**Six-wheeled inspection crawler with a tilting phone mount**

**Who needs it**
- Building surveyors and duct contractors who must look into crawl spaces and large ducts without sending a person in.
- They already own a good camera, their phone. The radio-controlled crawler carries it, aims it and lights its view.

**What it must do**
- Carry one phone in its case, up to 83 x 170 x 11 mm and 0.28 kg, put on and taken off by hand.
- Tilt the phone through 180 degrees, from straight down to straight up.
- Carry 270 N of other kit on top.
- Reach 2 m/s on the level and climb a 30-degree ramp, both without kit.
- Turn on the spot, on floors with friction up to 0.6.
- Run six hours on a charge at a mean draw of 27 W.
- Give at least 12 W of LED light, part of it always following the camera.

**Limits**
- Passes an opening 400 mm wide and 350 mm high with the phone on, at any tilt.
- No longer than 700 mm at any tilt.
- At least 40 mm clear under the belly.
- Under 10 kg ready to run, without the phone.

**Use and supply**
- Indoors, dry and dark, in air up to 35 °C.
- Works on 14.8 V packs, which users charge outside the robot. They change them on site with one hand tool.

**Business**
- 100 a year, built to order.
- Parts and labour no more than 1,900 dollars each.
- The maker is a small robot workshop. It has no budget for moulds or dies, and its fitters work with hand tools.

---

**What turning on the spot costs**

The hardest duty isn't the ramp but the turn. I allow 8.8 kg with the phone, so 86 N, and 356 N with the kit aboard. Spread over six wheels that is 59.3 N each. In a turn the end wheels scrape sideways, and with the wheelbase and track I end up with, a wheel may have to push with up to its full friction: 0.6 x 59.3 = 35.6 N. On a 148 mm tyre that is 35.6 x 0.074 = 2.6 N m. Empty, the same sum gives 0.6 N m. The ramp, empty, needs 86 x sin 30° / 6 x 0.074 = 0.5 N m.

Steered wheels would avoid the scraping, but they don't fit. A tyre 59 wide swung by 30 degrees sweeps about 125 mm, and beside a 200 mm body that makes the robot some 460 wide, against 400 allowed. So it steers by skidding.

One motor a side with belts would need a gearbox for three wheels' torque, and belts to tension inside the box. I take six bought gearmotors instead: 12 V, 27:1, 2.94 N m at stall, 0.7 lasting, 313 rpm. At that speed the tyre runs at 0.148 x π x 313 / 60 = 2.4 m/s.

**A box as wide as two motors**

The motors lie end to end across the body. Each reaches 89.5 mm inward from its face, terminals included. Two of them, with 3 mm of mount and 4 mm of plate on each side, take 193 mm, so the body is 200 wide. Inside it is 58 high, for packs of 47 mm and their pads: the 37 mm cans leave 19.5 mm under the deck, and the wires run there.

The axles are 203 apart. Between two rows of cans that leaves 166 mm. The rear bay takes the packs, whose cradle is 152 long over its foot. The front bay takes a 141 mm tray with the boards.

The body is six flat plates, screwed to milled aluminium blocks, and a hatch, all routed from 4 mm laminate: carbon for the two side plates, phenolic for the rest. Aluminium plate of that thickness would add about 1.4 kg and take my heavier mass estimate, 9.4 kg without the phone, past 10. Carbon laminate is several times stronger, but the cost aim speaks against it. So only the side plates are cut from it, since in phenolic they would miss the deck load, as the last section shows. The blocks and motor mounts are let 1 mm into the plates, so the joints don't rely on screw friction alone.

**Keeping the wheel off the gearbox shaft**

On a ridge the two middle wheels can carry everything, 178 N each. A wheel mounted straight on the 6 mm shaft would hang 39 mm from the gearbox's nose: 178 x 39 / 21.2 mm³ = 330 MPa, reversing with every turn. That would tire a plain steel shaft.

So each wheel runs on its own sealed 6802 bearing, exactly in the tyre's middle plane. A turned aluminium housing carries it on the outside of the side plate. The housing centres on the motor mount's spigot, and four M4 screws go through the plate into the mount. The shaft is left with torque and one side effect: in a loaded turn the tyre's side grip still levers 35.6 x 74 / 42 = 63 N onto the gearbox's output bearing. Whether the bearing stands that isn't shown: the gearmotor's maker has to give its permitted side load, and if that is less, the hub needs a second bearing.

The hub is locked to the shaft's flat by two set screws, reached through holes in the housing, and drives the rim by a 12 mm hexagon. Tyres and foam inserts are stock 2.2 inch model-crawler parts, since a tyre mould is out of the question. Laser-cut rings pinch the beads, so a tyre can be changed without glue.

**A phone that nods, and 3 W to get rid of**

A spring clamp would have to reach round every case. Instead a thin steel target is stuck to the phone's case and sits on four magnets, within a low fence that stops it sliding down or aside.

The tilting mass with the phone is about 0.55 kg, at most 70 mm from the axis, so it needs under 0.4 N m. A standard servo gives 0.8 lasting and 2.4 at stall. The phone hangs more than 70 mm to one side of the servo, and I don't want that on the spline. A hub in two ball bearings carries the arm, in a milled frame, and the spline only turns it.

Light must follow the camera, so a 3 W ring light sits on the mount, below the lenses. Its own 1,240 mm² would have to be some 200 K over the air to shed 3 W at 12 W/m²K. I tape it to a 2.28 mm aluminium plate of about 75 x 92 mm, screwed metal to metal on the arm. The carrier and the phone cover its back, so with the arm helping I estimate 0.12 to 0.2 W/K, and 15 to 25 K over the air; this has to be measured. Six 1.5 W headlights in the front plate light the way.

**Packs, boards and wires**

Two 4S packs of 7 Ah lie in the cradle on a hatch in the floor, under foam pads. Their sockets are in a bulkhead between them, within reach from below. Each pack drives only its own side's motors, through that side's drive board. Both boards also feed a service board for servo, receiver and lights, through diodes, so neither pack can charge the other.

Cradle, tray, servo housing, magnet carrier and cable clamp are printed in ASA. At 100 a year that beats any mould. The ring's cable slides in a duct under the servo frame, which gives it slack at both ends of the tilt.

**Putting it together**

Each side is built flat on its plate with blocks, motors, housings and hubs, then stood in the floor's pockets. Tray, cradle and end plates follow. The deck is built as a unit with the tilt mount; its leads have enough slack for it to stand on edge beside the body while they are plugged in. Wheels and packs come last. Hand tools do for all of it: keys, spanners, a soldering iron, a hot tip for the inserts and a vice to press the bearings on. For service the deck lifts off after 16 screws and three plugs.

**Against the brief**

- Opening 400 x 350: met, 329 wide over the lugs and 296 high at the worst tilt.
- Length 700: met, 601 with the phone tilted forward.
- Belly 40: met without kit, 47.8 under the screw heads; how far the tyres sink under full kit is to be tested.
- Under 10 kg without the phone: likely, with 8.5 kg budgeted; adding up the pieces gives nearer 9.4, so it counts as met only once weighed.
- 270 N on top: met by estimate, with a load test still to be made. I estimate 75 MPa beside the middle axle's opening in the side plate. Phenolic, where I allow 50, would be safe only to about 150 N. Carbon, just as thick, is at least three times as strong, so I allow it 3 x 50 = 150 MPa, twice the need, at a price.
- 2 m/s: met, 2.4 with the motors unloaded; at 2 m/s each still has 2.94 x (1 - 2 / 2.4) = 0.5 N m, about what the ramp takes and far more than the level does.
- 30-degree ramp: met on torque, under 0.6 of 0.7 N m even at 9.7 kg, with the phone. Grip is thin, as it needs friction 0.58. There is no brake, so it creeps when parked on a slope, towards anyone below. A label on the deck, ahead of the kit, tells users to park it only on the level or against chocks, and to let nobody stand below it on a ramp.
- Turn on the spot: met empty, far below stall, though at 9.7 kg with the phone it takes up to all of the lasting 0.7 N m, 9.7 x 9.81 / 6 x 0.6 x 0.074 = 0.70; how long it can keep turning is to be tested. With full kit it then takes (9.7 x 9.81 + 270) / 6 x 0.6 x 0.074 = 2.7 N m a wheel, and more at the rear when the kit lies behind the phone, over the lasting rating and near stall, so at best slowly and in bursts of about 2 s; to be tested. As a lasting duty that is missed. It would take motors of 2.7 N m lasting, still stronger ones at the rear, and boards to match, which the model doesn't have; their room in the body, heat and draw have to be worked out. Does the buyer need it?
- Phone size and mass: met, with the mount drawn round a phone of 83 x 170 x 11 mm, and under 0.4 of the servo's lasting 0.8 N m needed to tilt it. 180 degrees: met on clearance if kit stays off the front half of the deck, with a servo ordered for that travel. The tilt's only stops are the radio's end points. The magnets' hold over bumps is to be tested. So is the pull to slide the phone off upward by hand, against four magnets of 38 N; if it is too hard, they must be weaker.
- Six hours: met by the sum, 2 x 14.8 x 7 x 0.8 / 27 = 6.1 h with a fifth kept in reserve, to be timed. Packs of 5.5 Ah, 2 x 14.8 x 5.5 = 163 Wh, would last 6.0 h only when run flat, and 4.8 h with that reserve. On the same footprint the 7 Ah packs stand about 37 x 7 / 5.5 = 47 mm high, 10 more than those, and their pads are 2 mm thicker, so the body is 12 mm taller; together that costs some 0.5 kg.
- 12 W of light: 12 W, of which 3 W tilts with the phone. That leaves nothing to spare, so the lamps' true draw is to be measured.
- Dry, up to 35 °C: the body isn't sealed, which suits dry use. How hot motors, boards and packs get inside it has still to be worked out. The ring should reach 50 to 60 °C; to be tested. A 6 W ring would reach 65 to 85 °C, which can burn a hand at the phone.
- 14.8 V packs, one tool: met, four hatch screws and a hex key.
- Cost: not costed, so the 1,900 dollars stay open until parts and labour are priced. Phenolic plate, stock motors and tyres, and printed parts without tooling serve it; the carbon side plates and larger packs work against it.

design.py (build123d, millimetres) builds the pieces and their assembly, and ends with product, the parts list, where each made piece names the folder of its shop programs. Its other words: bodies: what moves as one, the first standing still; joins: how the copies of a body hold; joints: a tree, each at 0 in the pose drawn; rolls: how it runs on the floor; cables: drawn only; order: each copy with the way it comes from, and how far; show: about six seconds of the product at work; along: threaded on before the wire is fixed; in_place: wound, tied or threaded where it sits; carries: the load of its use; yearly: how many are made in a year; spec: the ratings, loads, sizes and flows of such a product; drives: what moves each axis; tools: tool points with their payload. Part 1 of 3:

FILE: design.py
"""X is across the robot, -y is forward, z is up."""
import math
from functools import cache

from build123d import *


def on_circle(count, circle, start=0):
    return [(circle / 2 * math.cos(a), circle / 2 * math.sin(a)) for a in (math.radians(start + k * 360 / count) for k in range(count))]


# Screws and their holes
CLEAR = {2: 2.4, 3: 3.4, 4: 4.5}
PITCH = {2: 0.4, 3: 0.5, 4: 0.7}
LEAD_IN = 0.4

BODY_W, BODY_L, BODY_H = 200, 508, 66
PLATE = 4
CLEARANCE = 50
INNER_W, INNER_L, INNER_H = BODY_W - 2 * PLATE, BODY_L - 2 * PLATE, BODY_H - 2 * PLATE
FLOOR_TOP, MID_Z, DECK_TOP = CLEARANCE + PLATE, CLEARANCE + BODY_H / 2, CLEARANCE + BODY_H
FRONT_Y = -BODY_L / 2
SIDES = (-1, 1)
BODY_SCREW_L = 10

# Joining blocks. They are let into grooves across the side plates, and the motor mounts into pockets in floor and deck
LET_IN, LET_IN_PLAY, DOG_BONE_D = 1, 0.1, 3.2
BLOCK_W, BLOCK_L = 10, 19
PAIR_PITCH, END_SCREW_PITCH = 11, 23
SIDE_SCREW_PITCH, CORNER_SCREW_Y = 16, 4.5
BLOCK_X = (INNER_W - BLOCK_W) / 2 + LET_IN
CORNER_Y, SIDE_BLOCK_Y = (INNER_L - BLOCK_L) / 2, 103
BLOCK_YS = (-CORNER_Y, -SIDE_BLOCK_Y, SIDE_BLOCK_Y, CORNER_Y)
SIDE_HOLES = [(s * y, e * SIDE_SCREW_PITCH / 2) for s in SIDES for y in (SIDE_BLOCK_Y, CORNER_Y - CORNER_SCREW_Y) for e in SIDES]
DECK_HOLES = [(s * BLOCK_X, y + e * PAIR_PITCH / 2) for s in SIDES for y in BLOCK_YS for e in SIDES]
END_HOLES = [(s * BLOCK_X, e * END_SCREW_PITCH / 2) for s in SIDES for e in SIDES]

# Axles
TYRE_D, AXLE_PITCH, TRACK = 148, 203, 270
AXLE_Z = TYRE_D / 2
AXLE_YS = (-AXLE_PITCH, 0, AXLE_PITCH)

# Gearmotor: a 32 mm planetary head on a 36 mm can, 6 mm D shaft, 4 x M3 on a 26 circle
GEARBOX_D, GEARBOX_L, CAN_D, CAN_L, ADAPTER_L = 32, 26, 36, 57, 1.5
NOSE_D, NOSE_L, FACE_CIRCLE, FACE_THREAD_L = 16, 3, 26, 6.5
FACE_HOLES = on_circle(4, FACE_CIRCLE, 45)
SHAFT_D, SHAFT_PLAY, SHAFT_L, SHAFT_FLAT, FLAT_L = 6, 0.03, 21, 2.5, 15
TERMINAL_SPAN, TERMINAL_L = 26, 5
MOTOR_L = GEARBOX_L + ADAPTER_L + CAN_L

# Motor mount: floor and deck hold it against the wheel's overhang, and the deck bears on it. Its spigot passes the plate and centres the bearing housing on the gearbox
MOUNT_W, MOUNT_T, MOUNT_WALL = 52, 10, 3
MOUNT_FOOT, MOUNT_TOP = AXLE_Z - FLOOR_TOP + LET_IN, DECK_TOP - PLATE - AXLE_Z + LET_IN
MOUNT_BORE, MOUNT_PILOT = GEARBOX_D + 0.2, NOSE_D + 0.1
MOUNT_SPIGOT_D, MOUNT_SPIGOT_L, MOUNT_FOOT_PITCH = 18.95, PLATE + 2, 36
MOTOR_FACE_X, MOUNT_X = INNER_W / 2 - MOUNT_WALL, (INNER_W - MOUNT_T) / 2
MOUNT_POCKETS = [(s * MOUNT_X, y) for s in SIDES for y in AXLE_YS]
MOUNT_FEET = [(x, y + e * MOUNT_FOOT_PITCH / 2) for x, y in MOUNT_POCKETS for e in SIDES]
AXLE_HOLES = [(y, AXLE_Z - MID_Z) for y in AXLE_YS]
SPIGOT_HOLE, HEAD_SLOT_W = 19.1, 6.6  # two crossed slots lay the gearbox's screws open

# Wheel bearing, a sealed 6802 in the wheel's middle plane, and its housing on the outside of the side plate
WHEEL_BEARING_BORE, WHEEL_BEARING_D, BEARING_W = 15, 24, 5
JOURNAL_FIT, BOND_GAP, RELIEF_W, RELIEF_DEPTH = 0.01, 0.03, 0.8, 0.2  # the inner ring is pressed, the outer bonded, each to a shoulder
WHEEL_SEAT_D = WHEEL_BEARING_D + BOND_GAP
WHEEL_BEARING_X = (TRACK - BEARING_W) / 2
BARREL_D, BARREL_BORE, BARREL_L = 28, 19, WHEEL_BEARING_X + BEARING_W - BODY_W / 2
AXLE_FLANGE_D, AXLE_FLANGE_FLATS, AXLE_FLANGE_T, AXLE_SCREW_L, KEY_HOLE = 53, 38, 4, 16, 4.5
AXLE_SCREWS = [(s * 21, e * 7) for s in SIDES for e in SIDES]

# Wheel hub, with the 12 mm hexagon and M4 centre screw of model crawlers
HUB_JOURNAL_D, HUB_X, HUB_COLLAR_D, HUB_COLLAR_L = WHEEL_BEARING_BORE + JOURNAL_FIT, 97, 17.5, 2
HUB_D, HUB_SHOULDER = HUB_JOURNAL_D - 2 * RELIEF_DEPTH, WHEEL_BEARING_X + BEARING_W - HUB_X
HUB_L = HUB_SHOULDER + HUB_COLLAR_L
HEX_AF, HEX_L, HEX_ROUND_D, HEX_PLAY, WHEEL_SCREW_ENGAGED = 12, 4.8, 13.2, 0.05, 8
HUB_BORE_L, HUB_DRILL, HUB_DRILL_L, SET_SCREWS, SET_SCREW_L = 18, 5.8, 18.8, (9.5, 15), 5
KEY_HOLES = [HUB_X + z - BODY_W / 2 for z in SET_SCREWS]

# Rim: 2.2 inch bead-lock
BEAD_SEAT_D, BEAD_T, BEAD_GAP = 56, 2.5, 2  # the ring seats on the rim with the bead squeezed by a fifth
RIM_W, RIM_D, RIM_BORE, WAIST_D, WAIST_W = 38, 62, 44, 49, 20
WEB_FROM, WEB_T, SOCKET_DEPTH, SOCKET_CORNER = HUB_X + HUB_L - TRACK / 2, 8, 5, 1.7
WINDOWS, WINDOW_D = on_circle(6, 30, 30), 11
BEAD_SCREWS, BEAD_SCREW_L = 6, 8
BEAD_HOLES = on_circle(BEAD_SCREWS, 50)
BEAD_RING_D, BEAD_RING_BORE, BEAD_RING_T = 66, 40, 3.04
WASHER_T = 0.8  # ISO 7089 M4

# Tyre, a stock 2.2 inch crawler tyre: sections are (radius, half width), plans (along the tread, half width)
TREAD_PITCHES, CARCASS_WALL = 28, 2.4
BEAD_R = BEAD_RING_D / 2 + 0.5
CROWN, SHOULDER, FLANK = (70, 0), (67.5, 20), (62, 25.5)
BULGE, HEEL = (51, 27), (BEAD_R, RIM_W / 2)
SHOULDER_ARC, CROWN_ARC = (65.5, 23.5), (69.4, 10)
CENTRE_PLAN = [(-7, 0), (-2.5, 2), (2.5, 2), (7, 0), (7, 6.5), (3.5, 7.5), (1.5, 10), (-1.5, 10), (-3.5, 7.5), (-7, 6.5)]
SIPE = [(0, -1), (0, 3), (1, 4.5), (-0.5, 6.5), (0.5, 11)]
SIPE_AT, SIPE_W, SIPE_DEPTH = 2.8, 0.7, 0.8
LUG_W, LUG_NOSE, LUG_HEEL = 8, 11, 20
LONG_LUG = [(73.3, 10), (71.8, 20), (69.5, 28.5), (63, 28.5), (61, 28), (58, 29.3), (52, 29), (51, 26)]
SHORT_LUG = [(73.3, 10), (71.8, 20), (70.7, 24), (64, 26.5), (62, 27.5), (57, 28.3), (56, 26)]
TYRE_RIBS = [(SHOULDER, 0.4), ((48, 26.3), 0.9)]  # the mould's seam and the sidewall's ring: middle and radius
NUB, NUB_W = [(64.6, 23.4), (65, 25.4), (62, 26.7), (61.4, 25)], 3

# Headlights
LAMP_D, LAMP_L, LENS_D = 17.5, 12, 11
LAMP_STEM, LAMP_STEM_L = 10, 18
LAMP_HOLE = LAMP_STEM + 0.3
LAMP_X, LAMP_PITCH, LAMP_HIGH, LAMP_LOW = 60, 29, 14, -3
LAMPS = [(s * (LAMP_X + k * LAMP_PITCH / 2), LAMP_HIGH if k else LAMP_LOW) for s in SIDES for k in (-1, 0, 1)]

# Antennas; main switch and sounder, which lie nearly flush in the rear plate
ANTENNA_D, ANTENNA_H = 5.5, 30
ANTENNA_STEM, ANTENNA_STEM_L = 6, 10
ANTENNAS = [(s * 57, BODY_L / 2 - 12) for s in SIDES]
PANEL_STEM, PANEL_STEM_L, PANEL_BODY_L, BEZEL_D, BEZEL_T, SOUNDER_X = 16, 12, 21, 18, 1.5, -32
ANTENNA_HOLE, PANEL_HOLE = ANTENNA_STEM + 0.5, PANEL_STEM + 0.3
LABEL_W, LABEL_L, LABEL_T, LABEL_Y = 90, 50, 0.5, -60  # on the deck's front half, which stays free of kit
REAR_OPENINGS = [(0, 0), (-SOUNDER_X, 0)]

# Tilt unit. Its pieces are drawn about the tilt axis: x to the rear, y up, z along the axis
TILT_Y, TILT_H = FRONT_Y + 83.5, 26
TILT_Z = DECK_TOP + TILT_H
HOUSING_W, HOUSING_L, HOUSING_H, HOUSING_WALL = 80, 78, 52, 3
HOUSING_X, HOUSING_Y = -59.5, FRONT_Y + 95
HOUSING_GAP, NOTCH_W, NOTCH_H = 0.3, 5, 7
DIAMOND_X, HUB_SQUARE = -50.5, 16
DIAMOND = [(DIAMOND_X + x, y) for x, y in on_circle(4, HUB_SQUARE * 2**0.5)]
FLANGE_HOLES = on_circle(4, HUB_SQUARE * 2**0.5, 45)
FRAME_X, FRAME_T, FRAME_WEB, FRAME_JAW = -30, 36, 29, 24
FRAME_FRONT, FRAME_BACK, FRAME_TAIL, TAIL_H, FRAME_FILLET = -19, 17, 39, 24, 7
FLANGE_END = FRAME_BACK + 2.5
FRAME_TOP = HOUSING_H - HOUSING_WALL - TILT_H
FRAME_FEET = [(x, s * 11) for x in (-38, -60) for s in SIDES]
DUCT_W, DUCT_H = 6, 6
GROMMET_AT, GROMMET_HOLE = (-82, TILT_Y + 30), 14  # passes the plugs
BEARING_BORE, BEARING_D = 12, 21  # 6801, bonded on its shoulder: it takes the thrust both ways
SEAT_D = BEARING_D + BOND_GAP
TAIL_BORE, TAIL_D, TAIL_AT, TAIL_FLOAT, SEAT_LIP_D = 10, 19, -12.5, 0.5, 17  # 6800, free along the axis
TAIL_SEAT_DEPTH = BEARING_W + TAIL_FLOAT - TAIL_AT
SERVO_L, SERVO_W, SERVO_H, SERVO_OFFSET, SERVO_CORNER = 40, 20, 38, 10, 1  # standard servo
SERVO_TOP, SERVO_BOSS, LUG_T = 8.5, 2, 2.5
POCKET_L, POCKET_W, POCKET_DEPTH, POCKET_CORNER, SERVO_SCREW_L = 41.4, 20.8, SERVO_TOP + 0.5, 3.3, 8  # takes cases up to 40.7 x 20.2
CORNER_DRILL, CORNER_INSET = 4.5, 1.9
POCKET_RELIEFS = [(SERVO_OFFSET + u * (POCKET_L / 2 - CORNER_INSET), v * (POCKET_W / 2 - CORNER_INSET)) for u in SIDES for v in SIDES]
SERVO_HOLES = [(SERVO_OFFSET + u * 24, v * 5) for u in SIDES for v in SIDES]  # 48 x 10
SPLINE_TEETH, SPLINE_D, SPLINE_ROOT, SPLINE_L, SPLINE_DEPTH = 25, 5.9, 5.4, 4, 3.5  # 25T servo spline
SPLINE_END = SERVO_TOP + SERVO_BOSS + SPLINE_L - FRAME_WEB
BROACH_DEPTH, SPLINE_PILOT, SPLINE_MOUTH = SPLINE_DEPTH + 1, 5.3, SPLINE_D + 0.4  # the spline floats in the hub, and takes only torque
TILT_HUB_D, TILT_HUB_T, COLLAR_D, COLLAR_L, PILOT_D, PILOT_L = 30, 6, 14.5, 1, 8, 2
JOURNAL_D, TAIL_JOURNAL_D, SPIGOT_D, RECESS_L = BEARING_BORE + JOURNAL_FIT, TAIL_BORE + JOURNAL_FIT, PILOT_D - 0.04, PILOT_L + 0.5
ARM_X = FRAME_X + COLLAR_L + TILT_HUB_T
ARM_BOSS_L, FLANGE_D, FLANGE_T = 4.4, 32, 3
BAR_T, BAR_H, BAR_CORNER, BAR_END_X = 8, 13, 1, 12
ARM_SCREW_XS = (-4.5, 5)

# Phone mount. Its pieces are drawn about the ring's centre: x across, y up, z forward from the plate's back
RING_X, RING_UP = 26.5, 52
PHONE_PLATE_W, PHONE_PLATE_TOP, PHONE_PLATE_BOTTOM = 75, 33, -59
PHONE_PLATE_T, FACING_T = 2.28, 0.8
FACING_FRONT = PHONE_PLATE_T + FACING_T
TOP_CORNER, LOW_CORNER = 11, 6
ARM_HOLES = [(x - RING_X, -RING_UP) for x in ARM_SCREW_XS]
RING_D, RING_BORE, RING_T, BAND_D, BAND_BORE, BAND_T = 60, 45, 1.2, 56.5, 48.5, 0.6
FACING_PLAY, DISC_PLAY, DISC_HOLE = 0.3, 0.15, 4.3  # the ring lies on the metal, between facing and centre disc
FACING_BORE, CENTRE_DISC_D = RING_D + 2 * FACING_PLAY, RING_BORE - 2 * DISC_PLAY
RING_NOTCHES, RING_NOTCH_D = 6, 2.4
RING_TABS, NIBBLES, NIBBLE_PITCH, NIBBLE_D = (0, 115, 180), 3, 6, 1  # where it was broken from its panel; degrees
CLAMP_W, CLAMP_T, CLAMP_TOP, CLAMP_BOTTOM, CLAMP_HEAD = 19, 4, -28.5, -58.5, 2
CLAMP_HOLES = [(s * 6, -33.5 - k * 10) for s in SIDES for k in range(3)]
RING_CABLE_D = 3
CLAMP_GROOVE = 2.4  # squeezes the cable by a fifth
CARRIER_T = 6.5
MAGNET_D, MAGNET_T, MAGNET_SUNK = 22, 6, 3.5
MAGNETS = [(s * 12.5, e * 20.5) for s in SIDES for e in SIDES]
MAGNET_BACK = CARRIER_T - MAGNET_SUNK + MAGNET_T
TARGET_W, TARGET_H, TARGET_T, TARGET_CORNER, TARGET_UP = 52, 82, 1.52, 15, -0.5
TARGET_HOLE, TARGET_HOLE_UP = 3, 35
FENCE_T, FENCE_PLAY, FENCE_TOP, FENCE_BACK = 2.5, 0.3, 25, MAGNET_BACK + TARGET_T - 0.3  # round the target's foot and sides
PHONE_W, PHONE_H, PHONE_T, PHONE_AT = 83, 170, 11, (2.3, 16.5)

# Packs: hard-case 4S. They lie on a hatch in the floor, in the two wells of a cradle, under foam pads on the deck
PACK_W, PACK_L, PACK_H, PACK_X, PACK_Y = 47, 139, 47, 47, 101.5
CRADLE_WALL, CRADLE_H, CRADLE_PLAY, CRADLE_FOOT, FOOT_T = 2.5, 12, 0.5, 3.5, 2
WELL_W, WELL_L = PACK_W + 2 * CRADLE_PLAY, PACK_L + 2 * CRADLE_PLAY
BAY_W, WELL_GAP = 2 * PACK_X + WELL_W, 2 * PACK_X - WELL_W
BULKHEAD_T, BULKHEAD_H, LEAD_GAP_L, LEAD_GAP_Y = 19, 24, 50, 33
BAY_SOCKETS = {"XT60": (10.5, 6.5), "XH5": (12, 17)}  # in the bulkhead: from the middle, and above the floor
WINDOW_PLAY, SOCKET_PROUD = 0.1, 3
PAD_W, PAD_L, PAD_T, PAD_CORNER = 39, 70, 14, 3  # soft foam, squeezed by a fifth
OPENING_W, OPENING_L, OPENING_CORNER, HATCH_GAP = BAY_W + 6, WELL_L + 6, 3, 0.3
HATCH_HOLES = [(s * 15.5, e * 66) for s in SIDES for e in SIDES]
CRADLE_EARS = [(s * 80, e * 55) for s in SIDES for e in SIDES]
# Heat-set inserts are drawn as they sit, melted into the holes that their catalogue asks for
BOSS_D, BOSS_H, INSERT_L, INSERT_HOLE, SMALL_INSERT_L = 11, 8, 6, {2: 3, 4: 5}, 4

# Boards, on an insulating tray in the front bay: a drive board for each side, and the service board
BOARD_T, BOARD_CORNER, BOARD_HOLE, BOARD_EDGE = 1.6, 3, 3.2, 4.5
DRIVE_BOARD, DRIVE_ATS = (80, 72), [(s * 41, -92) for s in SIDES]
SERVICE_BOARD, SERVICE_AT = (140, 50), (0, -155)
DRIVE_HOLES = [(s * (DRIVE_BOARD[0] / 2 - BOARD_EDGE), e * (DRIVE_BOARD[1] / 2 - BOARD_EDGE)) for s in SIDES for e in SIDES]
SERVICE_HOLES = [(s * (SERVICE_BOARD[0] / 2 - BOARD_EDGE), e * (SERVICE_BOARD[1] / 2 - BOARD_EDGE)) for s in (-1, 0, 1) for e in SIDES]
TRAY_W, TRAY_FROM, TRAY_TO, TRAY_T = 166, -181, -40, 2
POST_D, POST_H, POST_PILOT = 7.5, 8.5, 2.4
POSTS = [(u + x, v + y) for u, v in DRIVE_ATS for x, y in DRIVE_HOLES] + [(x, SERVICE_AT[1] + y) for x, y in SERVICE_HOLES]
TRAY_BOSSES = [(s * 77, y) for s in SIDES for y in (-150, -47)]
BOARD_Z = FLOOR_TOP + POST_H
INSERT_HOLES = TRAY_BOSSES + [(x, PACK_Y + y) for x, y in CRADLE_EARS]
# The sockets' middles on their boards; the XT60 lies at the drive board's rear edge, the others stand upright
PACK_SOCKET, FUSE, FUSE_PEG, DRIVE_FEED = (0, 22), (20.5, 22), 2.4, (0, -30.5)
MOTOR_SOCKETS = [(6, -18.5 + 9.5 * k) for k in range(3)]
REAR_ROW, FRONT_ROW = 19, -19.5
SERVICE_FEEDS, BALANCE_SOCKETS = ([(s * x, REAR_ROW) for s in SIDES] for x in (33.5, 52))
SOUNDER_SOCKET, SWITCH_SOCKET, RECEIVER_SOCKET = ((x, REAR_ROW) for x in (-18.5, -9, 14))
SERVO_SOCKET, RING_SOCKET = (-62, 2), (-62, -9)
LAMP_SOCKETS = [(s * (43 + 10 * k), FRONT_ROW) for s in SIDES for k in (-1, 0, 1)]
RECEIVER, RECEIVER_Y = (34, 16, 13), BODY_L / 2 - 18  # under the deck, between the antennas

# Connectors (Amass XT, JST VH, XH and PH): width, depth, the socket's height, the height when mated, and the pitch of the poles.
# The main switch alone has a PH, so that its lead fits no 12 V outlet, and no lamp's or sounder's lead fits its socket
CONNECTORS = {"XT60": (15.6, 8.2, 17, 26, 7.2), "XT30": (10.2, 5.2, 10, 17, 5), "VH4": (15.8, 8.4, 10.9, 16.5, 3.96), "PH2": (5.9, 4.5, 6, 8, 2),
              **{f"XH{poles}": (2.5 * poles + 2.4, 5.7, 7, 9.8, 2.5) for poles in (2, 3, 5, 6)}}
SOCKET_WALL, SOCKET_FLOOR, PLUG_GRIP, JST_OFFSET, XT60_OFFSET = 0.7, 1.5, 0.02, 0.5, 0.5
PLUG_ENGAGED = {kind: min(5.5, high - SOCKET_FLOOR) for kind, (_, _, high, *_) in CONNECTORS.items()}
PIN_HOLE, POLES = {"XT60": 2.7, "XT30": 1.8, "VH4": 1.7}, {"XT60": SIDES, "XT30": SIDES, "VH4": (-3, -1, 1, 3)}  # poles in half pitches
BOARD_TOP = BOARD_Z + BOARD_T

# Wiring: outer diameters of 12, 16, 20 and 22 AWG silicone wire and of the coax, and the heights at which they run
MAIN_WIRE, MOTOR_WIRE, FEED_WIRE, THIN_WIRE, COAX = 4.2, 2.6, 1.8, 1.3, 1.2
PLUG_RUN, LOW_RUN, RUNS, OVER_MOTOR, BALANCE_RUN = 81, 88, (90.5, 93.6, 96.8), 107.5, 92  # what runs over the motors clears the packs too
FRONT_FORK_Y, REAR_FORK_Y, LANE_PITCH, RADIO_LANE, BALANCE_LANE, PAIR_LANE = -124, -34, 3.5, 76, 60, 1.4
BEND = 3.5  # radius, in diameters
LOOP_Y = -95  # the deck's leads turn here, with slack to stand the deck on edge beside the body and unplug them
TIE_W, TIE_T, TIE_HEAD, BUNDLE_W, BUNDLE_H = 2.5, 1, 4.5, 15.6, 5.4
TIE_MOUNT_W, TIE_MOUNT_T, TIE_MOUNT_H = 19, 1.5, 4
TIE_Y, TIE_Z = PACK_Y - BULKHEAD_T / 2, FLOOR_TOP + BULKHEAD_H
BUNDLE_Z = TIE_Z + TIE_MOUNT_T + TIE_T + 0.3 + BUNDLE_H / 2
PAIR_RUN, BUNDLE_RUN = BUNDLE_Z - 0.8, BUNDLE_Z + 1.2
STOP_AT = (GROMMET_AT[0] - 2, TILT_Y + 14, DECK_TOP + DUCT_H - 0.5)

ON = (Align.CENTER, Align.CENTER, Align.MIN)
UNDER = (Align.CENTER, Align.CENTER, Align.MAX)


def thread_depths(d, engaged):
    """How deep a blind hole is tapped and drilled for a screw that goes so far in."""
    tapped = engaged + 1.5 * PITCH[d]
    return round(tapped + 0.05, 1), round(tapped + 1.5 * PITCH[d] + 0.1, 1)


def tapped_hole(d, engaged):
    """Blind threads at the current locations."""
    tapped, drilled = thread_depths(d, engaged)
    Hole(d / 2, tapped)
    Hole((d - PITCH[d]) / 2, drilled)


def rims_at(part, z, *diameters):
    """The circular edges of those diameters at height z."""
    return [e for e in part.edges().filter_by(GeomType.CIRCLE) if abs(e.arc_center.Z - z) < 1e-3 and any(abs(2 * e.radius - d) < 1e-3 for d in diameters)]


def spline_outline(play=0):
    """The corners of the servo spline's section."""
    step = math.pi / SPLINE_TEETH
    return [(((SPLINE_ROOT if k % 2 else SPLINE_D) / 2 + play) * math.cos(k * step), ((SPLINE_ROOT if k % 2 else SPLINE_D) / 2 + play) * math.sin(k * step)) for k in range(2 * SPLINE_TEETH)]


# ---------------------------------------------------------------- body
def mount_pockets():
    with BuildSketch() as pockets:
        with Locations(*MOUNT_POCKETS):
            Rectangle(MOUNT_T + LET_IN_PLAY, MOUNT_W + LET_IN_PLAY)
            with GridLocations(MOUNT_T + LET_IN_PLAY, MOUNT_W + LET_IN_PLAY, 2, 2):
                Circle(DOG_BONE_D / 2)
    return pockets.sketch


def make_deck():
    with BuildPart() as deck:
        Box(BODY_W, BODY_L, PLATE, align=ON)
        with Locations(*DECK_HOLES, *[(x, TILT_Y + y) for x, y in FRAME_FEET]):
            Hole(CLEAR[4] / 2)
        with Locations(*ANTENNAS):
            Hole(ANTENNA_HOLE / 2)
        with Locations(GROMMET_AT):
            Hole(GROMMET_HOLE / 2)
        extrude(mount_pockets(), LET_IN, mode=Mode.SUBTRACT)
    return deck.part


def make_parking_label():
    """Tells users to park only on the level or against chocks, and to let nobody stand below on a ramp."""
    with BuildPart() as label:
        Box(LABEL_W, LABEL_L, LABEL_T, align=ON)
    return label.part


def make_floor():
    with BuildPart() as floor:
        Box(BODY_W, BODY_L, PLATE, align=ON)
        with Locations(*DECK_HOLES, *MOUNT_FEET, *INSERT_HOLES):
            Hole(CLEAR[4] / 2)
        extrude(Pos(0, 0, PLATE) * mount_pockets(), -LET_IN, mode=Mode.SUBTRACT)
        with BuildSketch(), Locations((0, PACK_Y)):
            RectangleRounded(OPENING_W, OPENING_L, OPENING_CORNER)
        extrude(amount=PLATE, mode=Mode.SUBTRACT)
    return floor.part


def make_battery_hatch():
    """Lies flush in the floor's opening, against the cradle."""
    with BuildPart() as hatch:
        with BuildSketch():
            RectangleRounded(OPENING_W - 2 * HATCH_GAP, OPENING_L - 2 * HATCH_GAP, OPENING_CORNER)
        extrude(amount=PLATE)
        with Locations(*HATCH_HOLES):
            Hole(CLEAR[4] / 2)
    return hatch.part


def make_side_plate():
    """Its inside is at z = 0."""
    with BuildPart() as side:
        Box(BODY_L, INNER_H, PLATE, align=ON)
        with Locations(*[(y, 0) for y in BLOCK_YS]):
            Box(BLOCK_L + LET_IN_PLAY, INNER_H, LET_IN, align=ON, mode=Mode.SUBTRACT)
        with Locations(*SIDE_HOLES):
            Hole(CLEAR[4] / 2)
        with BuildSketch(), Locations(*AXLE_HOLES):
            Circle(SPIGOT_HOLE / 2)
            for angle in (45, -45):
                SlotCenterToCenter(FACE_CIRCLE, HEAD_SLOT_W, rotation=angle)
            with Locations(*AXLE_SCREWS):
                Circle(CLEAR[4] / 2)
        extrude(amount=PLATE, mode=Mode.SUBTRACT)
    return side.part


def end_plate(openings, d):
    with BuildPart() as end:
        Box(INNER_W, INNER_H, PLATE, align=ON)
        with Locations(*END_HOLES):
            Hole(CLEAR[4] / 2)
        with Locations(*openings):
            Hole(d / 2)
    return end.part


def make_front_plate():
    return end_plate(LAMPS, LAMP_HOLE)


def make_rear_plate():
    return end_plate(REAR_OPENINGS, PANEL_HOLE)


def joining_block(corner):
    """Takes deck and floor at its ends and a side plate on its flank; in a corner, an end plate too, at -y."""
    engaged = BODY_SCREW_L - PLATE
    with BuildPart() as block:
        Box(BLOCK_W, BLOCK_L, INNER_H)
        for face in (Plane.XY, Plane.XY.rotated((0, 180, 0))):
            with Locations(face.offset(INNER_H / 2)), GridLocations(0, PAIR_PITCH, 1, 2):
                tapped_hole(4, engaged)
        with Locations(Plane.YZ), Locations((CORNER_SCREW_Y if corner else 0, 0)), GridLocations(0, SIDE_SCREW_PITCH, 1, 2):
            Hole(2)
        if corner:
            with Locations(Plane.XZ.offset(BLOCK_L / 2)), GridLocations(0, END_SCREW_PITCH, 1, 2):
                tapped_hole(4, engaged)
    return block.part


def make_corner_block():
    return joining_block(True)


def make_side_block():
    return joining_block(False)


# ---------------------------------------------------------------- wheel drive
def make_motor_mount():
    """The face at z = 0 lies on the side plate. The gearbox centres on its nose, in a pocket that is open above, so that it lifts out by itself."""
    with BuildPart() as mount:
        with Locations((0, -MOUNT_FOOT)):
            Box(MOUNT_W, MOUNT_FOOT + MOUNT_TOP, MOUNT_T, align=(Align.CENTER, Align.MIN, Align.MAX))
        Cylinder(MOUNT_SPIGOT_D / 2, MOUNT_SPIGOT_L, align=ON)
        Hole(MOUNT_PILOT / 2)
        with BuildSketch(Plane.XY.offset(-MOUNT_WALL)):
            SlotCenterPoint((0, MOUNT_TOP), (0, 0), MOUNT_BORE)
        extrude(amount=-MOUNT_T, mode=Mode.SUBTRACT)
        chamfer(rims_at(mount, MOUNT_SPIGOT_L, MOUNT_SPIGOT_D) + rims_at(mount, -MOUNT_WALL, MOUNT_PILOT), LEAD_IN)
        with Locations(*FACE_HOLES):
            Hole(CLEAR[3] / 2)
        with Locations(*AXLE_SCREWS):
            Hole(2)
        with Locations(Plane.XZ.offset(MOUNT_FOOT)), Locations((0, -MOUNT_T / 2)), GridLocations(MOUNT_FOOT_PITCH, 0, 2, 1):
            tapped_hole(4, BODY_SCREW_L - PLATE + LET_IN)
    return mount.part


def make_bearing_housing():
    """Takes the wheel's load into side plate and mount, past the gearbox. Its flange lies on the plate at z = 0; two holes pass the set screws."""
    with BuildPart() as housing:
        with BuildSketch():
            Circle(AXLE_FLANGE_D / 2)
            Rectangle(AXLE_FLANGE_D + 1, AXLE_FLANGE_FLATS, mode=Mode.INTERSECT)
        extrude(amount=AXLE_FLANGE_T)
        Cylinder(BARREL_D / 2, BARREL_L, align=ON)
        with Locations((0, 0, BARREL_L)):
            CounterBoreHole(BARREL_BORE / 2, WHEEL_SEAT_D / 2, BEARING_W)
        chamfer(rims_at(housing, BARREL_L, BARREL_D, WHEEL_SEAT_D) + rims_at(housing, 0, BARREL_BORE), LEAD_IN)
        with Locations(*AXLE_SCREWS):
            Hole(CLEAR[4] / 2)
        with Locations(Plane.XZ.offset(-BARREL_D / 2)), Locations(*[(0, z) for z in KEY_HOLES]):
            Hole(KEY_HOLE / 2, BARREL_D / 2)
    return housing.part


def make_gearmotor():
    """The fixed part: gearbox, can with flux ring and vents, end bell and terminals. The face is at z = 0."""
    can_top = -GEARBOX_L - ADAPTER_L
    with BuildPart() as motor:
        Cylinder(NOSE_D / 2, NOSE_L, align=ON)
        Cylinder(GEARBOX_D / 2, GEARBOX_L, align=UNDER)
        Cylinder(GEARBOX_D / 2 - 1, -can_top, align=UNDER)
        with Locations((0, 0, can_top)):
            Cylinder(CAN_D / 2, CAN_L, align=UNDER)
        with Locations((0, 0, can_top - 4)):
            Cylinder(CAN_D / 2 + 0.5, 34, align=UNDER)
        with Locations((0, 0, -MOTOR_L)):
            Cylinder(6.5, 3.5, align=UNDER)
            with GridLocations(TERMINAL_SPAN, 0, 2, 1):
                Box(0.8, 4, TERMINAL_L, align=UNDER)
        chamfer(rims_at(motor, 0, GEARBOX_D) + rims_at(motor, NOSE_L, NOSE_D), 0.5)
        for side in SIDES:
            with BuildSketch(Plane.XZ.offset(side * CAN_D / 2)):
                with Locations((0, 13 - MOTOR_L)):
                    SlotOverall(16, 6)
            extrude(amount=-side * 3, mode=Mode.SUBTRACT)
        with Locations(*FACE_HOLES):
            Hole(1.5, FACE_THREAD_L)
        Hole(SHAFT_D / 2 + 0.02, 12)
    return motor.part


def make_gearmotor_shaft():
    with BuildPart() as shaft:
        with Locations((0, 0, SHAFT_L)):
            Cylinder((SHAFT_D - SHAFT_PLAY) / 2, SHAFT_L + 11.9, align=UNDER)
        chamfer(shaft.edges().sort_by(Axis.Z)[-1], LEAD_IN)
        with Locations((0, SHAFT_FLAT + 1, SHAFT_L)):
            Box(SHAFT_D, 2, FLAT_L, align=UNDER, mode=Mode.SUBTRACT)
    return shaft.part


def make_wheel_hub():
    """Runs in the wheel bearing, which is pressed on up to the collar; the gearbox's shaft gives it torque."""
    journal = HUB_SHOULDER - BEARING_W
    with BuildPart() as hub:
        Cylinder(HUB_D / 2, HUB_L, align=ON)
        for d, start, length in ((HUB_JOURNAL_D, journal, BEARING_W - RELIEF_W), (HUB_COLLAR_D, HUB_SHOULDER, HUB_COLLAR_L), (HEX_ROUND_D, HUB_L, HEX_L)):
            with Locations((0, 0, start)):
                Cylinder(d / 2, length, align=ON)
        Hole(SHAFT_D / 2, HUB_BORE_L)
        Hole(HUB_DRILL / 2, HUB_DRILL_L)
        with Locations((0, 0, HUB_L + HEX_L)):
            tapped_hole(4, WHEEL_SCREW_ENGAGED)
        chamfer(rims_at(hub, 0, HUB_D, SHAFT_D) + rims_at(hub, HUB_L + HEX_L, HEX_ROUND_D), LEAD_IN)
        chamfer(rims_at(hub, journal, HUB_JOURNAL_D), RELIEF_DEPTH - 0.02)
        with BuildSketch(Plane.XY.offset(HUB_L)):
            Circle(HUB_D)
            RegularPolygon((HEX_AF - HEX_PLAY) / 2, 6, major_radius=False, mode=Mode.SUBTRACT)
        extrude(amount=HEX_L, mode=Mode.SUBTRACT)
        with Locations(Plane.XZ.offset(-HUB_D / 2)), Locations(*[(0, z) for z in SET_SCREWS]):
            Hole(2, HUB_D / 2)
    return hub.part


def make_rim():
    """+z is outboard. Each bead lies on a seat, between a shoulder and a bead ring."""
    with BuildPart() as rim:
        Cylinder(BEAD_SEAT_D / 2, RIM_W)
        Cylinder(RIM_D / 2, RIM_W - 2 * BEAD_GAP)
        with BuildSketch():
            Circle(RIM_D)
            Circle(WAIST_D / 2, mode=Mode.SUBTRACT)
        extrude(amount=WAIST_W / 2, both=True, mode=Mode.SUBTRACT)
        Hole(RIM_BORE / 2)
        with Locations((0, 0, WEB_FROM)):
            Cylinder(RIM_BORE / 2, WEB_T, align=ON)
        for side in SIDES:
            chamfer(rims_at(rim, side * RIM_W / 2, BEAD_SEAT_D, RIM_BORE), LEAD_IN)
        with BuildSketch(Plane.XY.offset(WEB_FROM)) as socket:
            RegularPolygon((HEX_AF + HEX_PLAY) / 2, 6, major_radius=False)
            fillet(socket.vertices(), SOCKET_CORNER)
        extrude(amount=SOCKET_DEPTH, mode=Mode.SUBTRACT)
        chamfer([e for e in rim.edges() if abs(e.center().Z - WEB_FROM) < 1e-3 and math.hypot(e.center().X, e.center().Y) < HEX_AF], 0.3)
        Hole(CLEAR[4] / 2)
        with Locations(*WINDOWS):
            Hole(WINDOW_D / 2)
        for face in (Plane.XY, Plane.XY.rotated((0, 180, 0))):
            with Locations(face.offset(RIM_W / 2)), Locations(*BEAD_HOLES):
                tapped_hole(3, BEAD_SCREW_L - BEAD_RING_T)
    return rim.part


def make_bead_ring():
    with BuildPart() as ring:
        Cylinder(BEAD_RING_D / 2, BEAD_RING_T, align=ON)
        Hole(BEAD_RING_BORE / 2)
        with Locations(*BEAD_HOLES):
            Hole(CLEAR[3] / 2)
    return ring.part


def carcass_section(wall, bore):
    """The section of all that lies within the carcass, so far under its skin, down to that bore."""
    heel = (HEEL[0], HEEL[1] - (BEAD_T if wall else 0))
    normals = ((CROWN_ARC, 7), (SHOULDER, 18), (SHOULDER_ARC, 45), (FLANK, 75), (BULGE, 95))
    crown, shoulder, corner, flank, bulge = [(r - wall * math.cos(math.radians(a)), z - wall * math.sin(math.radians(a))) for (r, z), a in normals]
    with BuildSketch(Plane.XZ) as section:
        with BuildLine():
            ThreePointArc((shoulder[0], -shoulder[1]), (CROWN[0] - wall, 0), shoulder)
            for side in SIDES:
                flip = lambda p: (p[0], side * p[1])
                ThreePointArc(flip(shoulder), flip(corner), flip(flank))
                ThreePointArc(flip(flank), flip(bulge), flip(heel))
                Line(flip(heel), flip((bore / 2, heel[1])))
            Line((bore / 2, -heel[1]), (bore / 2, heel[1]))
        make_face()
    return section.sketch


@cache
def centre_block():
    """One block of the two middle rows, with its two zigzag sipes."""
    top = TYRE_D / 2
    with BuildPart() as block:
        with BuildSketch(Plane.YZ):
            Polygon(*CENTRE_PLAN, align=None)
        extrude(amount=top + 1)
        with BuildSketch(Plane.XZ):
            Polygon((68, -1), (top, -1), (top, 2), (top - 0.7, 11), (68, 11), align=None)
        revolve(axis=Axis.Z, mode=Mode.INTERSECT)
        with BuildSketch(Plane.YZ.offset(top - 0.7 - SIPE_DEPTH)):
            for side in SIDES:
                edges = [[(side * (SIPE_AT + t) + e * SIPE_W / 2, z) for t, z in SIPE] for e in SIDES]
                Polygon(*edges[1], *edges[0][::-1], align=None)
        extrude(amount=3, mode=Mode.SUBTRACT)
    return block.part


def shoulder_lug(section):
    """A lug with a rounded nose, which runs over the shoulder and steps down the sidewall."""
    half = LUG_W / 2
    with BuildPart() as lug:
        with BuildSketch(Plane.YZ):
            with BuildLine():
                Polyline((half - 2, LUG_NOSE), (half, LUG_NOSE + 1), (half, 31), (-half, 31), (-half, LUG_HEEL))
                TangentArc((-half, LUG_HEEL), (half - 2, LUG_NOSE), tangent=(0, -1))
            make_face()
        extrude(amount=TYRE_D)
        with BuildSketch(Plane.XZ):
            Polygon(*section, (61, 23), (66, 10), align=None)
        revolve(axis=Axis.Z, mode=Mode.INTERSECT)
    return lug.part


def shoulder_nub():
    """The small block between two lugs."""
    with BuildPart() as nub:
        with BuildSketch(Plane.XZ):
            Polygon(*NUB, align=None)
        extrude(amount=NUB_W / 2, both=True)
    return nub.part


def tyre_sector():
    """Two pitches of the tyre, with a long and a short lug on each side. The two halves of the tread are the same, turned over and half a pitch apart."""
    step = 360 / TREAD_PITCHES
    long_lug, short_lug, nub = shoulder_lug(LONG_LUG), shoulder_lug(SHORT_LUG), shoulder_nub()
    rows = [(Rot(), {centre_block(): (0.5, 1.5), long_lug: (0, 2), short_lug: (1,), nub: (0.5, 1.5)}),
            (Rot(180, 0, 0), {centre_block(): (0, 1, 2), long_lug: (0.5,), short_lug: (1.5,), nub: (0, 1, 2)})]
    with BuildPart() as sector:
        with BuildSketch(Plane.XZ):
            for (r, z), radius in TYRE_RIBS:
                with Locations((r, z), (r, -z)):
                    Circle(radius)
        revolve(axis=Axis.Z, revolution_arc=2 * step)
        revolve(carcass_section(0, BEAD_SEAT_D), Axis.Z, 2 * step)
        for turn, blocks in rows:
            for block, pitches in blocks.items():
                with Locations(*[Rot(0, 0, k * step) * turn for k in pitches]):
                    add(block)
        with BuildSketch(Plane.XZ):
            Rectangle(TYRE_D, TYRE_D, align=(Align.MIN, Align.CENTER))
        revolve(axis=Axis.Z, revolution_arc=2 * step, mode=Mode.INTERSECT)
        revolve(carcass_section(CARCASS_WALL, BEAD_SEAT_D - 2), Axis.Z, mode=Mode.SUBTRACT)
    return sector.part.solid()


def all_round(sector):
    """The whole of which that is two pitches."""
    count = TREAD_PITCHES // 2
    return sector.fuse(*[Rot(0, 0, 360 * k / count) * sector for k in range(1, count)], glue=True, tol=1e-4)


def make_tyre():
    with BuildPart() as tyre:
        add(all_round(tyre_sector()), clean=False)
    return tyre.part


def make_tyre_insert():
    """Foam that fills the carcass and stands on the rim's shoulders."""
    with BuildPart() as insert:
        revolve(carcass_section(CARCASS_WALL + 0.1, RIM_D + 0.2), Axis.Z)
    return insert.part


# ---------------------------------------------------------------- tilt unit
def make_servo_housing():
    """An open box over the frame. Its origin is on the deck, under its middle."""
    with BuildPart() as housing:
        with Locations((0, 0, HOUSING_H)):
            Box(HOUSING_W, HOUSING_L, HOUSING_H - HOUSING_GAP, align=UNDER)
        chamfer(housing.edges().filter_by(Axis.Z) + housing.edges().group_by(Axis.Z)[-1], 0.6)
        Box(HOUSING_W - 2 * HOUSING_WALL, HOUSING_L - 2 * HOUSING_WALL, HOUSING_H - HOUSING_WALL, align=ON, mode=Mode.SUBTRACT)
        with Locations(*[(x - HOUSING_X, TILT_Y + y - HOUSING_Y) for x, y in DIAMOND]):
            Hole(CLEAR[4] / 2)
        with BuildSketch(Plane.YZ):
            with Locations((TILT_Y - HOUSING_Y, TILT_H)):
                Circle(TILT_HUB_D / 2 + 0.7)
            with Locations((TILT_Y - HOUSING_Y, 0)):
                SlotOverall(2 * NOTCH_H, NOTCH_W, rotation=90)
        extrude(amount=HOUSING_W, mode=Mode.SUBTRACT)
    return housing.part


def frame_outline():
    with BuildSketch() as outline:
        with Locations((FRAME_FRONT, -TILT_H)):
            Rectangle(FRAME_BACK - FRAME_FRONT, TILT_H + FRAME_TOP, align=Align.MIN)
        Rectangle(FRAME_TAIL, TAIL_H, align=(Align.MIN, Align.CENTER))
        fillet([v for v in outline.vertices() if abs(v.X - FRAME_BACK) < 1e-6 and abs(abs(v.Y) - TAIL_H / 2) < 1e-6], FRAME_FILLET)
    return outline.sketch


def make_servo_frame():
    """A channel on its side: the web holds the servo and both bearings in line, the flanges take deck and housing. The first bearing's face is at z = 0."""
    with BuildPart() as frame:
        extrude(frame_outline(), -FRAME_T)
        with Locations((0, 0, -FRAME_WEB)):
            Box(4 * FRAME_TAIL, FRAME_JAW, FRAME_T, align=UNDER, mode=Mode.SUBTRACT)
            with Locations((FLANGE_END, 0)):
                Box(FRAME_TAIL, 2 * TILT_H, FRAME_T, align=(Align.MIN, Align.CENTER, Align.MAX), mode=Mode.SUBTRACT)
        with BuildSketch(Plane.XY.offset(-FRAME_WEB)):
            with Locations((SERVO_OFFSET, 0)):
                RectangleRounded(POCKET_L, POCKET_W, POCKET_CORNER)
            with Locations(*POCKET_RELIEFS):
                Circle(CORNER_DRILL / 2)
        extrude(amount=POCKET_DEPTH, mode=Mode.SUBTRACT)
        CounterBoreHole(SEAT_LIP_D / 2, SEAT_D / 2, BEARING_W)
        Hole(TAIL_D / 2, TAIL_SEAT_DEPTH)
        chamfer(rims_at(frame, 0, SEAT_D) + rims_at(frame, -BEARING_W, TAIL_D), LEAD_IN)
        with Locations(*[(x, y, -FRAME_WEB) for x, y in SERVO_HOLES]):
            tapped_hole(3, SERVO_SCREW_L - LUG_T)
        with Locations(Plane.XZ.offset(-FRAME_TOP)), Locations(*[(y, x - FRAME_X) for x, y in DIAMOND]):
            tapped_hole(4, BODY_SCREW_L - HOUSING_WALL)
        with Locations(Plane.XZ.offset(TILT_H)), Locations(*[(y, x - FRAME_X) for x, y in FRAME_FEET]):
            tapped_hole(4, BODY_SCREW_L - PLATE)
        with Locations((0, -TILT_H)):
            Box(DUCT_W, 2 * DUCT_H, FRAME_T, align=UNDER, mode=Mode.SUBTRACT)
    return frame.part


def make_servo():
    """The case; the lugs seat at z = 0."""
    with BuildPart() as servo:
        with BuildSketch(Plane.XY.offset(SERVO_TOP)):
            with Locations((SERVO_OFFSET, 0)):
                RectangleRounded(SERVO_L, SERVO_W, SERVO_CORNER)
        extrude(amount=-SERVO_H)
        with BuildSketch():
            with Locations((SERVO_OFFSET, 0)):
                RectangleRounded(SERVO_L + 15, SERVO_W - 1, 2)
            with Locations(*SERVO_HOLES):
                Circle(CLEAR[3] / 2, mode=Mode.SUBTRACT)
        extrude(amount=-LUG_T)
        Cylinder(6.5, SERVO_TOP + SERVO_BOSS, align=ON)
        with Locations((0, 0, 2)):
            Cylinder(SPLINE_D / 2 + 0.03, SERVO_H, align=ON, mode=Mode.SUBTRACT)
    return servo.part


def make_servo_spline():
    """The tips of its teeth are bevelled."""
    end = SERVO_TOP + SERVO_BOSS + SPLINE_L
    with BuildPart() as spline:
        with Locations((0, 0, 2.1)):
            Cylinder(SPLINE_D / 2, SERVO_TOP + SERVO_BOSS - 2.1, align=ON)
        with BuildSketch(Plane.XY.offset(SERVO_TOP + SERVO_BOSS)):
            Polygon(*spline_outline(-0.02), align=None)
        extrude(amount=SPLINE_L)
        with BuildSketch(Plane.XZ):
            Polygon((SPLINE_D / 2 - LEAD_IN, end), (SPLINE_D / 2, end - LEAD_IN), (SPLINE_D / 2, end), align=None)
        revolve(axis=Axis.Z, mode=Mode.SUBTRACT)
        with Locations((0, 0, end)):
            Hole(1.25, 6)
    return spline.part

def make_tilt_hub():
    """Carries the arm in two bearings, so that the spline takes neither bending nor thrust. Its collar is at z = 0; the broach's chips leave by the bore."""
    end, face = SPLINE_END - SPLINE_DEPTH, COLLAR_L + TILT_HUB_T
    with BuildPart() as hub:
        Cylinder(JOURNAL_D / 2 - RELIEF_DEPTH, -TAIL_AT, align=UNDER)
        Cylinder(TAIL_JOURNAL_D / 2 - RELIEF_DEPTH, RELIEF_W - TAIL_AT, align=UNDER)
        for d, shoulder, start in ((JOURNAL_D, 0, -BEARING_W), (TAIL_JOURNAL_D, TAIL_AT, end)):
            with Locations((0, 0, start)):
                Cylinder(d / 2, shoulder - RELIEF_W - start, align=ON)
        Cylinder(COLLAR_D / 2, COLLAR_L, align=ON)
        with Locations((0, 0, COLLAR_L)):
            Cylinder(TILT_HUB_D / 2, TILT_HUB_T, align=ON)
        with Locations((0, 0, face)):
            CounterBoreHole(SPLINE_PILOT / 2, PILOT_D / 2, RECESS_L)
        chamfer(rims_at(hub, end, TAIL_JOURNAL_D) + rims_at(hub, face, PILOT_D, TILT_HUB_D), LEAD_IN)
        chamfer(rims_at(hub, -BEARING_W, JOURNAL_D), RELIEF_DEPTH - 0.02)
        with BuildSketch(Plane.XY.offset(end)):
            Polygon(*spline_outline(), align=None)
        extrude(amount=BROACH_DEPTH, mode=Mode.SUBTRACT)
        with Locations((0, 0, end)):
            Cone(SPLINE_MOUTH / 2, 0, SPLINE_MOUTH / 2, align=ON, mode=Mode.SUBTRACT)
        with Locations(*FLANGE_HOLES):
            Hole(2)
    return hub.part


def make_tilt_arm():
    """A flange on the hub's face (z = 0), and a bar that the phone plate is screwed to."""
    with BuildPart() as arm:
        Cylinder(SPIGOT_D / 2, PILOT_L, align=UNDER)
        Cylinder(TILT_HUB_D / 2, ARM_BOSS_L, align=ON)
        with Locations((0, 0, ARM_BOSS_L)):
            Cylinder(FLANGE_D / 2, FLANGE_T, align=ON)
        chamfer(rims_at(arm, -PILOT_L, SPIGOT_D) + rims_at(arm, 0, TILT_HUB_D), LEAD_IN)
        with Locations(*FLANGE_HOLES):
            Hole(CLEAR[4] / 2)
        with BuildSketch():
            RectangleRounded(BAR_T, BAR_H, BAR_CORNER)
        extrude(amount=BAR_END_X - ARM_X)
        with Locations(Plane.YZ), Locations(*[(0, x - ARM_X) for x in ARM_SCREW_XS]):
            Hole(2)
    return arm.part


def phone_plate_outline():
    with BuildSketch() as outline:
        with Locations((0, PHONE_PLATE_BOTTOM)):
            Rectangle(PHONE_PLATE_W, PHONE_PLATE_TOP - PHONE_PLATE_BOTTOM, align=(Align.CENTER, Align.MIN))
        fillet(outline.vertices().group_by(Axis.Y)[-1], TOP_CORNER)
        fillet(outline.vertices().group_by(Axis.Y)[0].sort_by(Axis.X)[-1], LOW_CORNER)
    return outline.sketch


def mount_sheet(thickness, middle_hole):
    with BuildPart() as sheet:
        extrude(phone_plate_outline(), thickness)
        Hole(middle_hole / 2)
        with Locations(*ARM_HOLES):
            Hole(CLEAR[4] / 2)
        with Locations(*CLAMP_HOLES):
            Hole(CLEAR[2] / 2)
    return sheet.part


def make_phone_plate():
    """Spreads the ring light's heat over the whole mount, and leads it into the tilt arm."""
    return mount_sheet(PHONE_PLATE_T, CLEAR[4])


def make_plate_facing():
    return mount_sheet(FACING_T, FACING_BORE)


def make_centre_disc():
    with BuildPart() as disc:
        Cylinder(CENTRE_DISC_D / 2, FACING_T, align=ON)
        Hole(DISC_HOLE / 2)
    return disc.part


def make_magnet_carrier():
    """Its fence locates the phone's target, so that the magnets needn't hold by friction; the phone slides out upward."""
    with BuildPart() as carrier:
        extrude(phone_plate_outline(), -CARRIER_T)
        with BuildSketch():
            with Locations((PHONE_AT[0], TARGET_UP)):
                for off, mode in ((FENCE_PLAY + FENCE_T, Mode.ADD), (FENCE_PLAY, Mode.SUBTRACT)):
                    RectangleRounded(TARGET_W + 2 * off, TARGET_H + 2 * off, TARGET_CORNER + off, mode=mode)
            with Locations((0, FENCE_TOP)):
                Rectangle(PHONE_PLATE_W, TARGET_H, align=(Align.CENTER, Align.MIN), mode=Mode.SUBTRACT)
        extrude(amount=-FENCE_BACK)
        with Locations((BAR_END_X - RING_X + 1, BAR_H / 2 - RING_UP + 1)):
            Box(PHONE_PLATE_W, PHONE_PLATE_W, CARRIER_T, align=Align.MAX, mode=Mode.SUBTRACT)
        with Locations(*[(x, y, -CARRIER_T) for x, y in MAGNETS]):
            Hole(MAGNET_D / 2 + 0.2, MAGNET_SUNK)
        with Locations(*MAGNETS):
            CounterSinkHole(CLEAR[4] / 2, 4.6, counter_sink_angle=90)
        Hole(INSERT_HOLE[4] / 2)
        with Locations(*CLAMP_HOLES):
            Hole(INSERT_HOLE[2] / 2, SMALL_INSERT_L + 1)
    return carrier.part


def make_cable_clamp():
    """Covers the ring's solder pads and squeezes its cable against the plate's facing."""
    with BuildPart() as clamp:
        with Locations((0, CLAMP_BOTTOM)):
            Box(CLAMP_W, CLAMP_TOP - CLAMP_BOTTOM, CLAMP_T, align=(Align.CENTER, Align.MIN, Align.MIN))
        Cylinder(RING_D / 2 + 0.4, RING_T + 0.3, align=ON, mode=Mode.SUBTRACT)
        Box(RING_CABLE_D + 0.2, -2 * CLAMP_BOTTOM, CLAMP_GROOVE, align=ON, mode=Mode.SUBTRACT)
        with Locations(*[(x, y, CLAMP_T) for x, y in CLAMP_HOLES]):
            CounterBoreHole(CLEAR[2] / 2, 2.15, CLAMP_HEAD)
    return clamp.part


def make_ring_light():
    with BuildPart() as ring:
        with BuildSketch():
            Circle(RING_D / 2)
            Circle(RING_BORE / 2, mode=Mode.SUBTRACT)
            for d, start in ((RING_BORE, 0), (RING_D, 30)):
                with PolarLocations(d / 2, RING_NOTCHES, start):
                    Circle(RING_NOTCH_D / 2, mode=Mode.SUBTRACT)
            for angle in RING_TABS:
                with PolarLocations(RING_D / 2, NIBBLES, angle - NIBBLE_PITCH, NIBBLES * NIBBLE_PITCH):
                    Circle(NIBBLE_D / 2, mode=Mode.SUBTRACT)
        extrude(amount=RING_T)
        with BuildSketch(Plane.XY.offset(RING_T)):
            Circle(BAND_D / 2)
            Circle(BAND_BORE / 2, mode=Mode.SUBTRACT)
        extrude(amount=BAND_T)
    return ring.part


def make_magnet():
    with BuildPart() as magnet:
        Cylinder(MAGNET_D / 2, MAGNET_T, align=UNDER)
        fillet(magnet.edges().sort_by(Axis.Z)[0], 1)
        Hole(2)
    return magnet.part


def make_phone_target():
    with BuildPart() as target:
        with BuildSketch():
            RectangleRounded(TARGET_W, TARGET_H, TARGET_CORNER)
            with Locations((0, TARGET_HOLE_UP)):
                Circle(TARGET_HOLE / 2, mode=Mode.SUBTRACT)
        extrude(amount=TARGET_T)
    return target.part


def make_phone():
    """The user's phone in its case. Its back, with the cameras, is at z = 0."""
    top = PHONE_H / 2
    with BuildPart() as phone:
        with BuildSketch() as case:
            RectangleRounded(PHONE_W - 1.4, PHONE_H - 1.4, 6)
            with GridLocations(PHONE_W - 14, PHONE_H - 14, 2, 2):
                RectangleRounded(14, 14, 6)
        extrude(amount=-PHONE_T)
        with BuildSketch(Plane.YZ) as side:
            Rectangle(PHONE_H + 0.2, PHONE_T, align=(Align.CENTER, Align.MAX))
            fillet(side.vertices().group_by(Axis.Y)[0], 3.4)
        extrude(amount=PHONE_W, both=True, mode=Mode.INTERSECT)
        with BuildSketch():
            RectangleRounded(PHONE_W - 8, PHONE_H - 11, 2.5)
            RectangleRounded(PHONE_W - 9.5, PHONE_H - 12.5, 1.8, mode=Mode.SUBTRACT)
            with Locations((-7.8, top - 25.5)):
                SlotOverall(31, 12.5, rotation=90)
        extrude(amount=-0.6, mode=Mode.SUBTRACT)
        with BuildSketch(Plane.XY.offset(-PHONE_T)):
            RectangleRounded(PHONE_W - 7, PHONE_H - 7, 3)
        extrude(amount=0.8, mode=Mode.SUBTRACT)
        for x, down, d in ((-24.8, 16, 16.5), (-24.8, 35, 16.5), (-24.8, 54, 16.5), (-7.8, 16, 9.5), (-7.8, 35, 9.5), (-7.8, 25.5, 4)):
            with Locations((x, top - down, -0.6)):
                Cylinder(d / 2, 0.6 + d / 12, align=ON)
            with Locations((x, top - down, d / 12)):
                Hole(d / 2 - 1, 0.4)
        for down, length in ((40, 22), (66, 11)):
            with BuildSketch(Plane.YZ.offset(0.7 - PHONE_W / 2)), Locations((top - down, -PHONE_T / 2)):
                SlotOverall(length, 3)
            extrude(amount=-0.7)
        with Locations(Plane.XZ.offset(-top)), Locations((-19, -PHONE_T / 2), (-14.5, -PHONE_T / 2)):
            Hole(1.3, 2)
    return phone.part


# ---------------------------------------------------------------- supply and electrics
def make_pack_cradle():
    """A frame over the floor's opening, with a well for each pack. Between them, a bulkhead holds the packs' sockets within reach from below."""
    wide, long = BAY_W + 2 * CRADLE_WALL, WELL_L + 2 * CRADLE_WALL
    with BuildPart() as cradle:
        for off, high in ((0, CRADLE_H), (CRADLE_FOOT, FOOT_T)):
            with BuildSketch():
                RectangleRounded(wide + 2 * off, long + 2 * off, OPENING_CORNER + off)
            extrude(amount=high)
        for x, y in CRADLE_EARS:
            with BuildSketch():
                SlotCenterPoint((math.copysign(BAY_W / 2, x), y), (x, y), BOSS_D)
            extrude(amount=BOSS_H)
        with GridLocations(2 * PACK_X, 0, 2, 1):
            Box(WELL_W, WELL_L, CRADLE_H, align=ON, mode=Mode.SUBTRACT)
        Box(WELL_GAP - 2 * CRADLE_WALL, WELL_L, CRADLE_H, align=ON, mode=Mode.SUBTRACT)
        with Locations((0, LEAD_GAP_Y)):
            Box(2 * PACK_X, LEAD_GAP_L, CRADLE_H, align=ON, mode=Mode.SUBTRACT)
        Box(WELL_GAP, BULKHEAD_T, BULKHEAD_H, align=(Align.CENTER, Align.MAX, Align.MIN))
        for x, y in HATCH_HOLES:
            with Locations((x, y)):
                Cylinder(BOSS_D / 2, BOSS_H, align=ON)
            with Locations((x, (y + math.copysign(WELL_L / 2, y)) / 2)):
                Box(BOSS_D, WELL_L / 2 - abs(y), BOSS_H, align=ON)
        with Locations(*HATCH_HOLES, *CRADLE_EARS):
            Hole(INSERT_HOLE[4] / 2)
        for kind, (x, z) in BAY_SOCKETS.items():
            with BuildSketch(Plane.XZ), Locations((-x, z), (x, z)):
                add(keyed_section(kind, -WINDOW_PLAY))
            extrude(amount=BULKHEAD_T, mode=Mode.SUBTRACT)
    return cradle.part


def make_pack_pad():
    with BuildPart() as pad:
        with BuildSketch():
            RectangleRounded(PAD_W, PAD_L, PAD_CORNER)
        extrude(amount=PAD_T)
    return pad.part


def make_pack():
    with BuildPart() as pack:
        Box(PACK_W, PACK_L, PACK_H, align=ON)
        fillet(pack.edges(), 1.5)
    return pack.part


def make_board_tray():
    with BuildPart() as tray:
        with BuildSketch():
            with Locations((0, (TRAY_FROM + TRAY_TO) / 2)):
                RectangleRounded(TRAY_W, TRAY_TO - TRAY_FROM, 5)
        extrude(amount=TRAY_T)
        with Locations(*POSTS):
            Cylinder(POST_D / 2, POST_H, align=ON)
            Hole(POST_PILOT / 2)
        with Locations(*TRAY_BOSSES):
            Cylinder(BOSS_D / 2, BOSS_H, align=ON)
            Hole(INSERT_HOLE[4] / 2)
    return tray.part


def pin_holes(kind, *places):
    """The holes of each such power socket, as (x, y, diameter)."""
    return [(x + k * CONNECTORS[kind][4] / 2, y, PIN_HOLE[kind]) for x, y in places for k in POLES[kind]]


def bare_board(size, holes, pins):
    with BuildPart() as board:
        with BuildSketch():
            RectangleRounded(*size, BOARD_CORNER)
            with Locations(*holes):
                Circle(BOARD_HOLE / 2, mode=Mode.SUBTRACT)
            for x, y, d in pins:
                with Locations((x, y)):
                    Circle(d / 2, mode=Mode.SUBTRACT)
        extrude(amount=BOARD_T)
    return board.part


def make_drive_board():
    pins = pin_holes("XT60", PACK_SOCKET) + pin_holes("XT30", *MOTOR_SOCKETS) + pin_holes("VH4", DRIVE_FEED)
    return bare_board(DRIVE_BOARD, DRIVE_HOLES, pins + [(*FUSE, FUSE_PEG)])


def make_service_board():
    return bare_board(SERVICE_BOARD, SERVICE_HOLES, pin_holes("VH4", *SERVICE_FEEDS))


def keyed_section(kind, inset=0):
    """A connector's section; the two cut corners at one end are its key."""
    wide, deep = (size - 2 * inset for size in CONNECTORS[kind][:2])
    with BuildSketch() as section:
        Rectangle(wide, deep)
        chamfer(section.vertices().group_by(Axis.X)[0], deep / 4 if kind.startswith("XT") else 0.8)
    return section.sketch


@cache
def make_socket(kind):
    high = CONNECTORS[kind][2]
    with BuildPart() as socket:
        extrude(keyed_section(kind), high)
        extrude(Pos(0, 0, high) * keyed_section(kind, SOCKET_WALL), -PLUG_ENGAGED[kind], mode=Mode.SUBTRACT)
    return socket.part
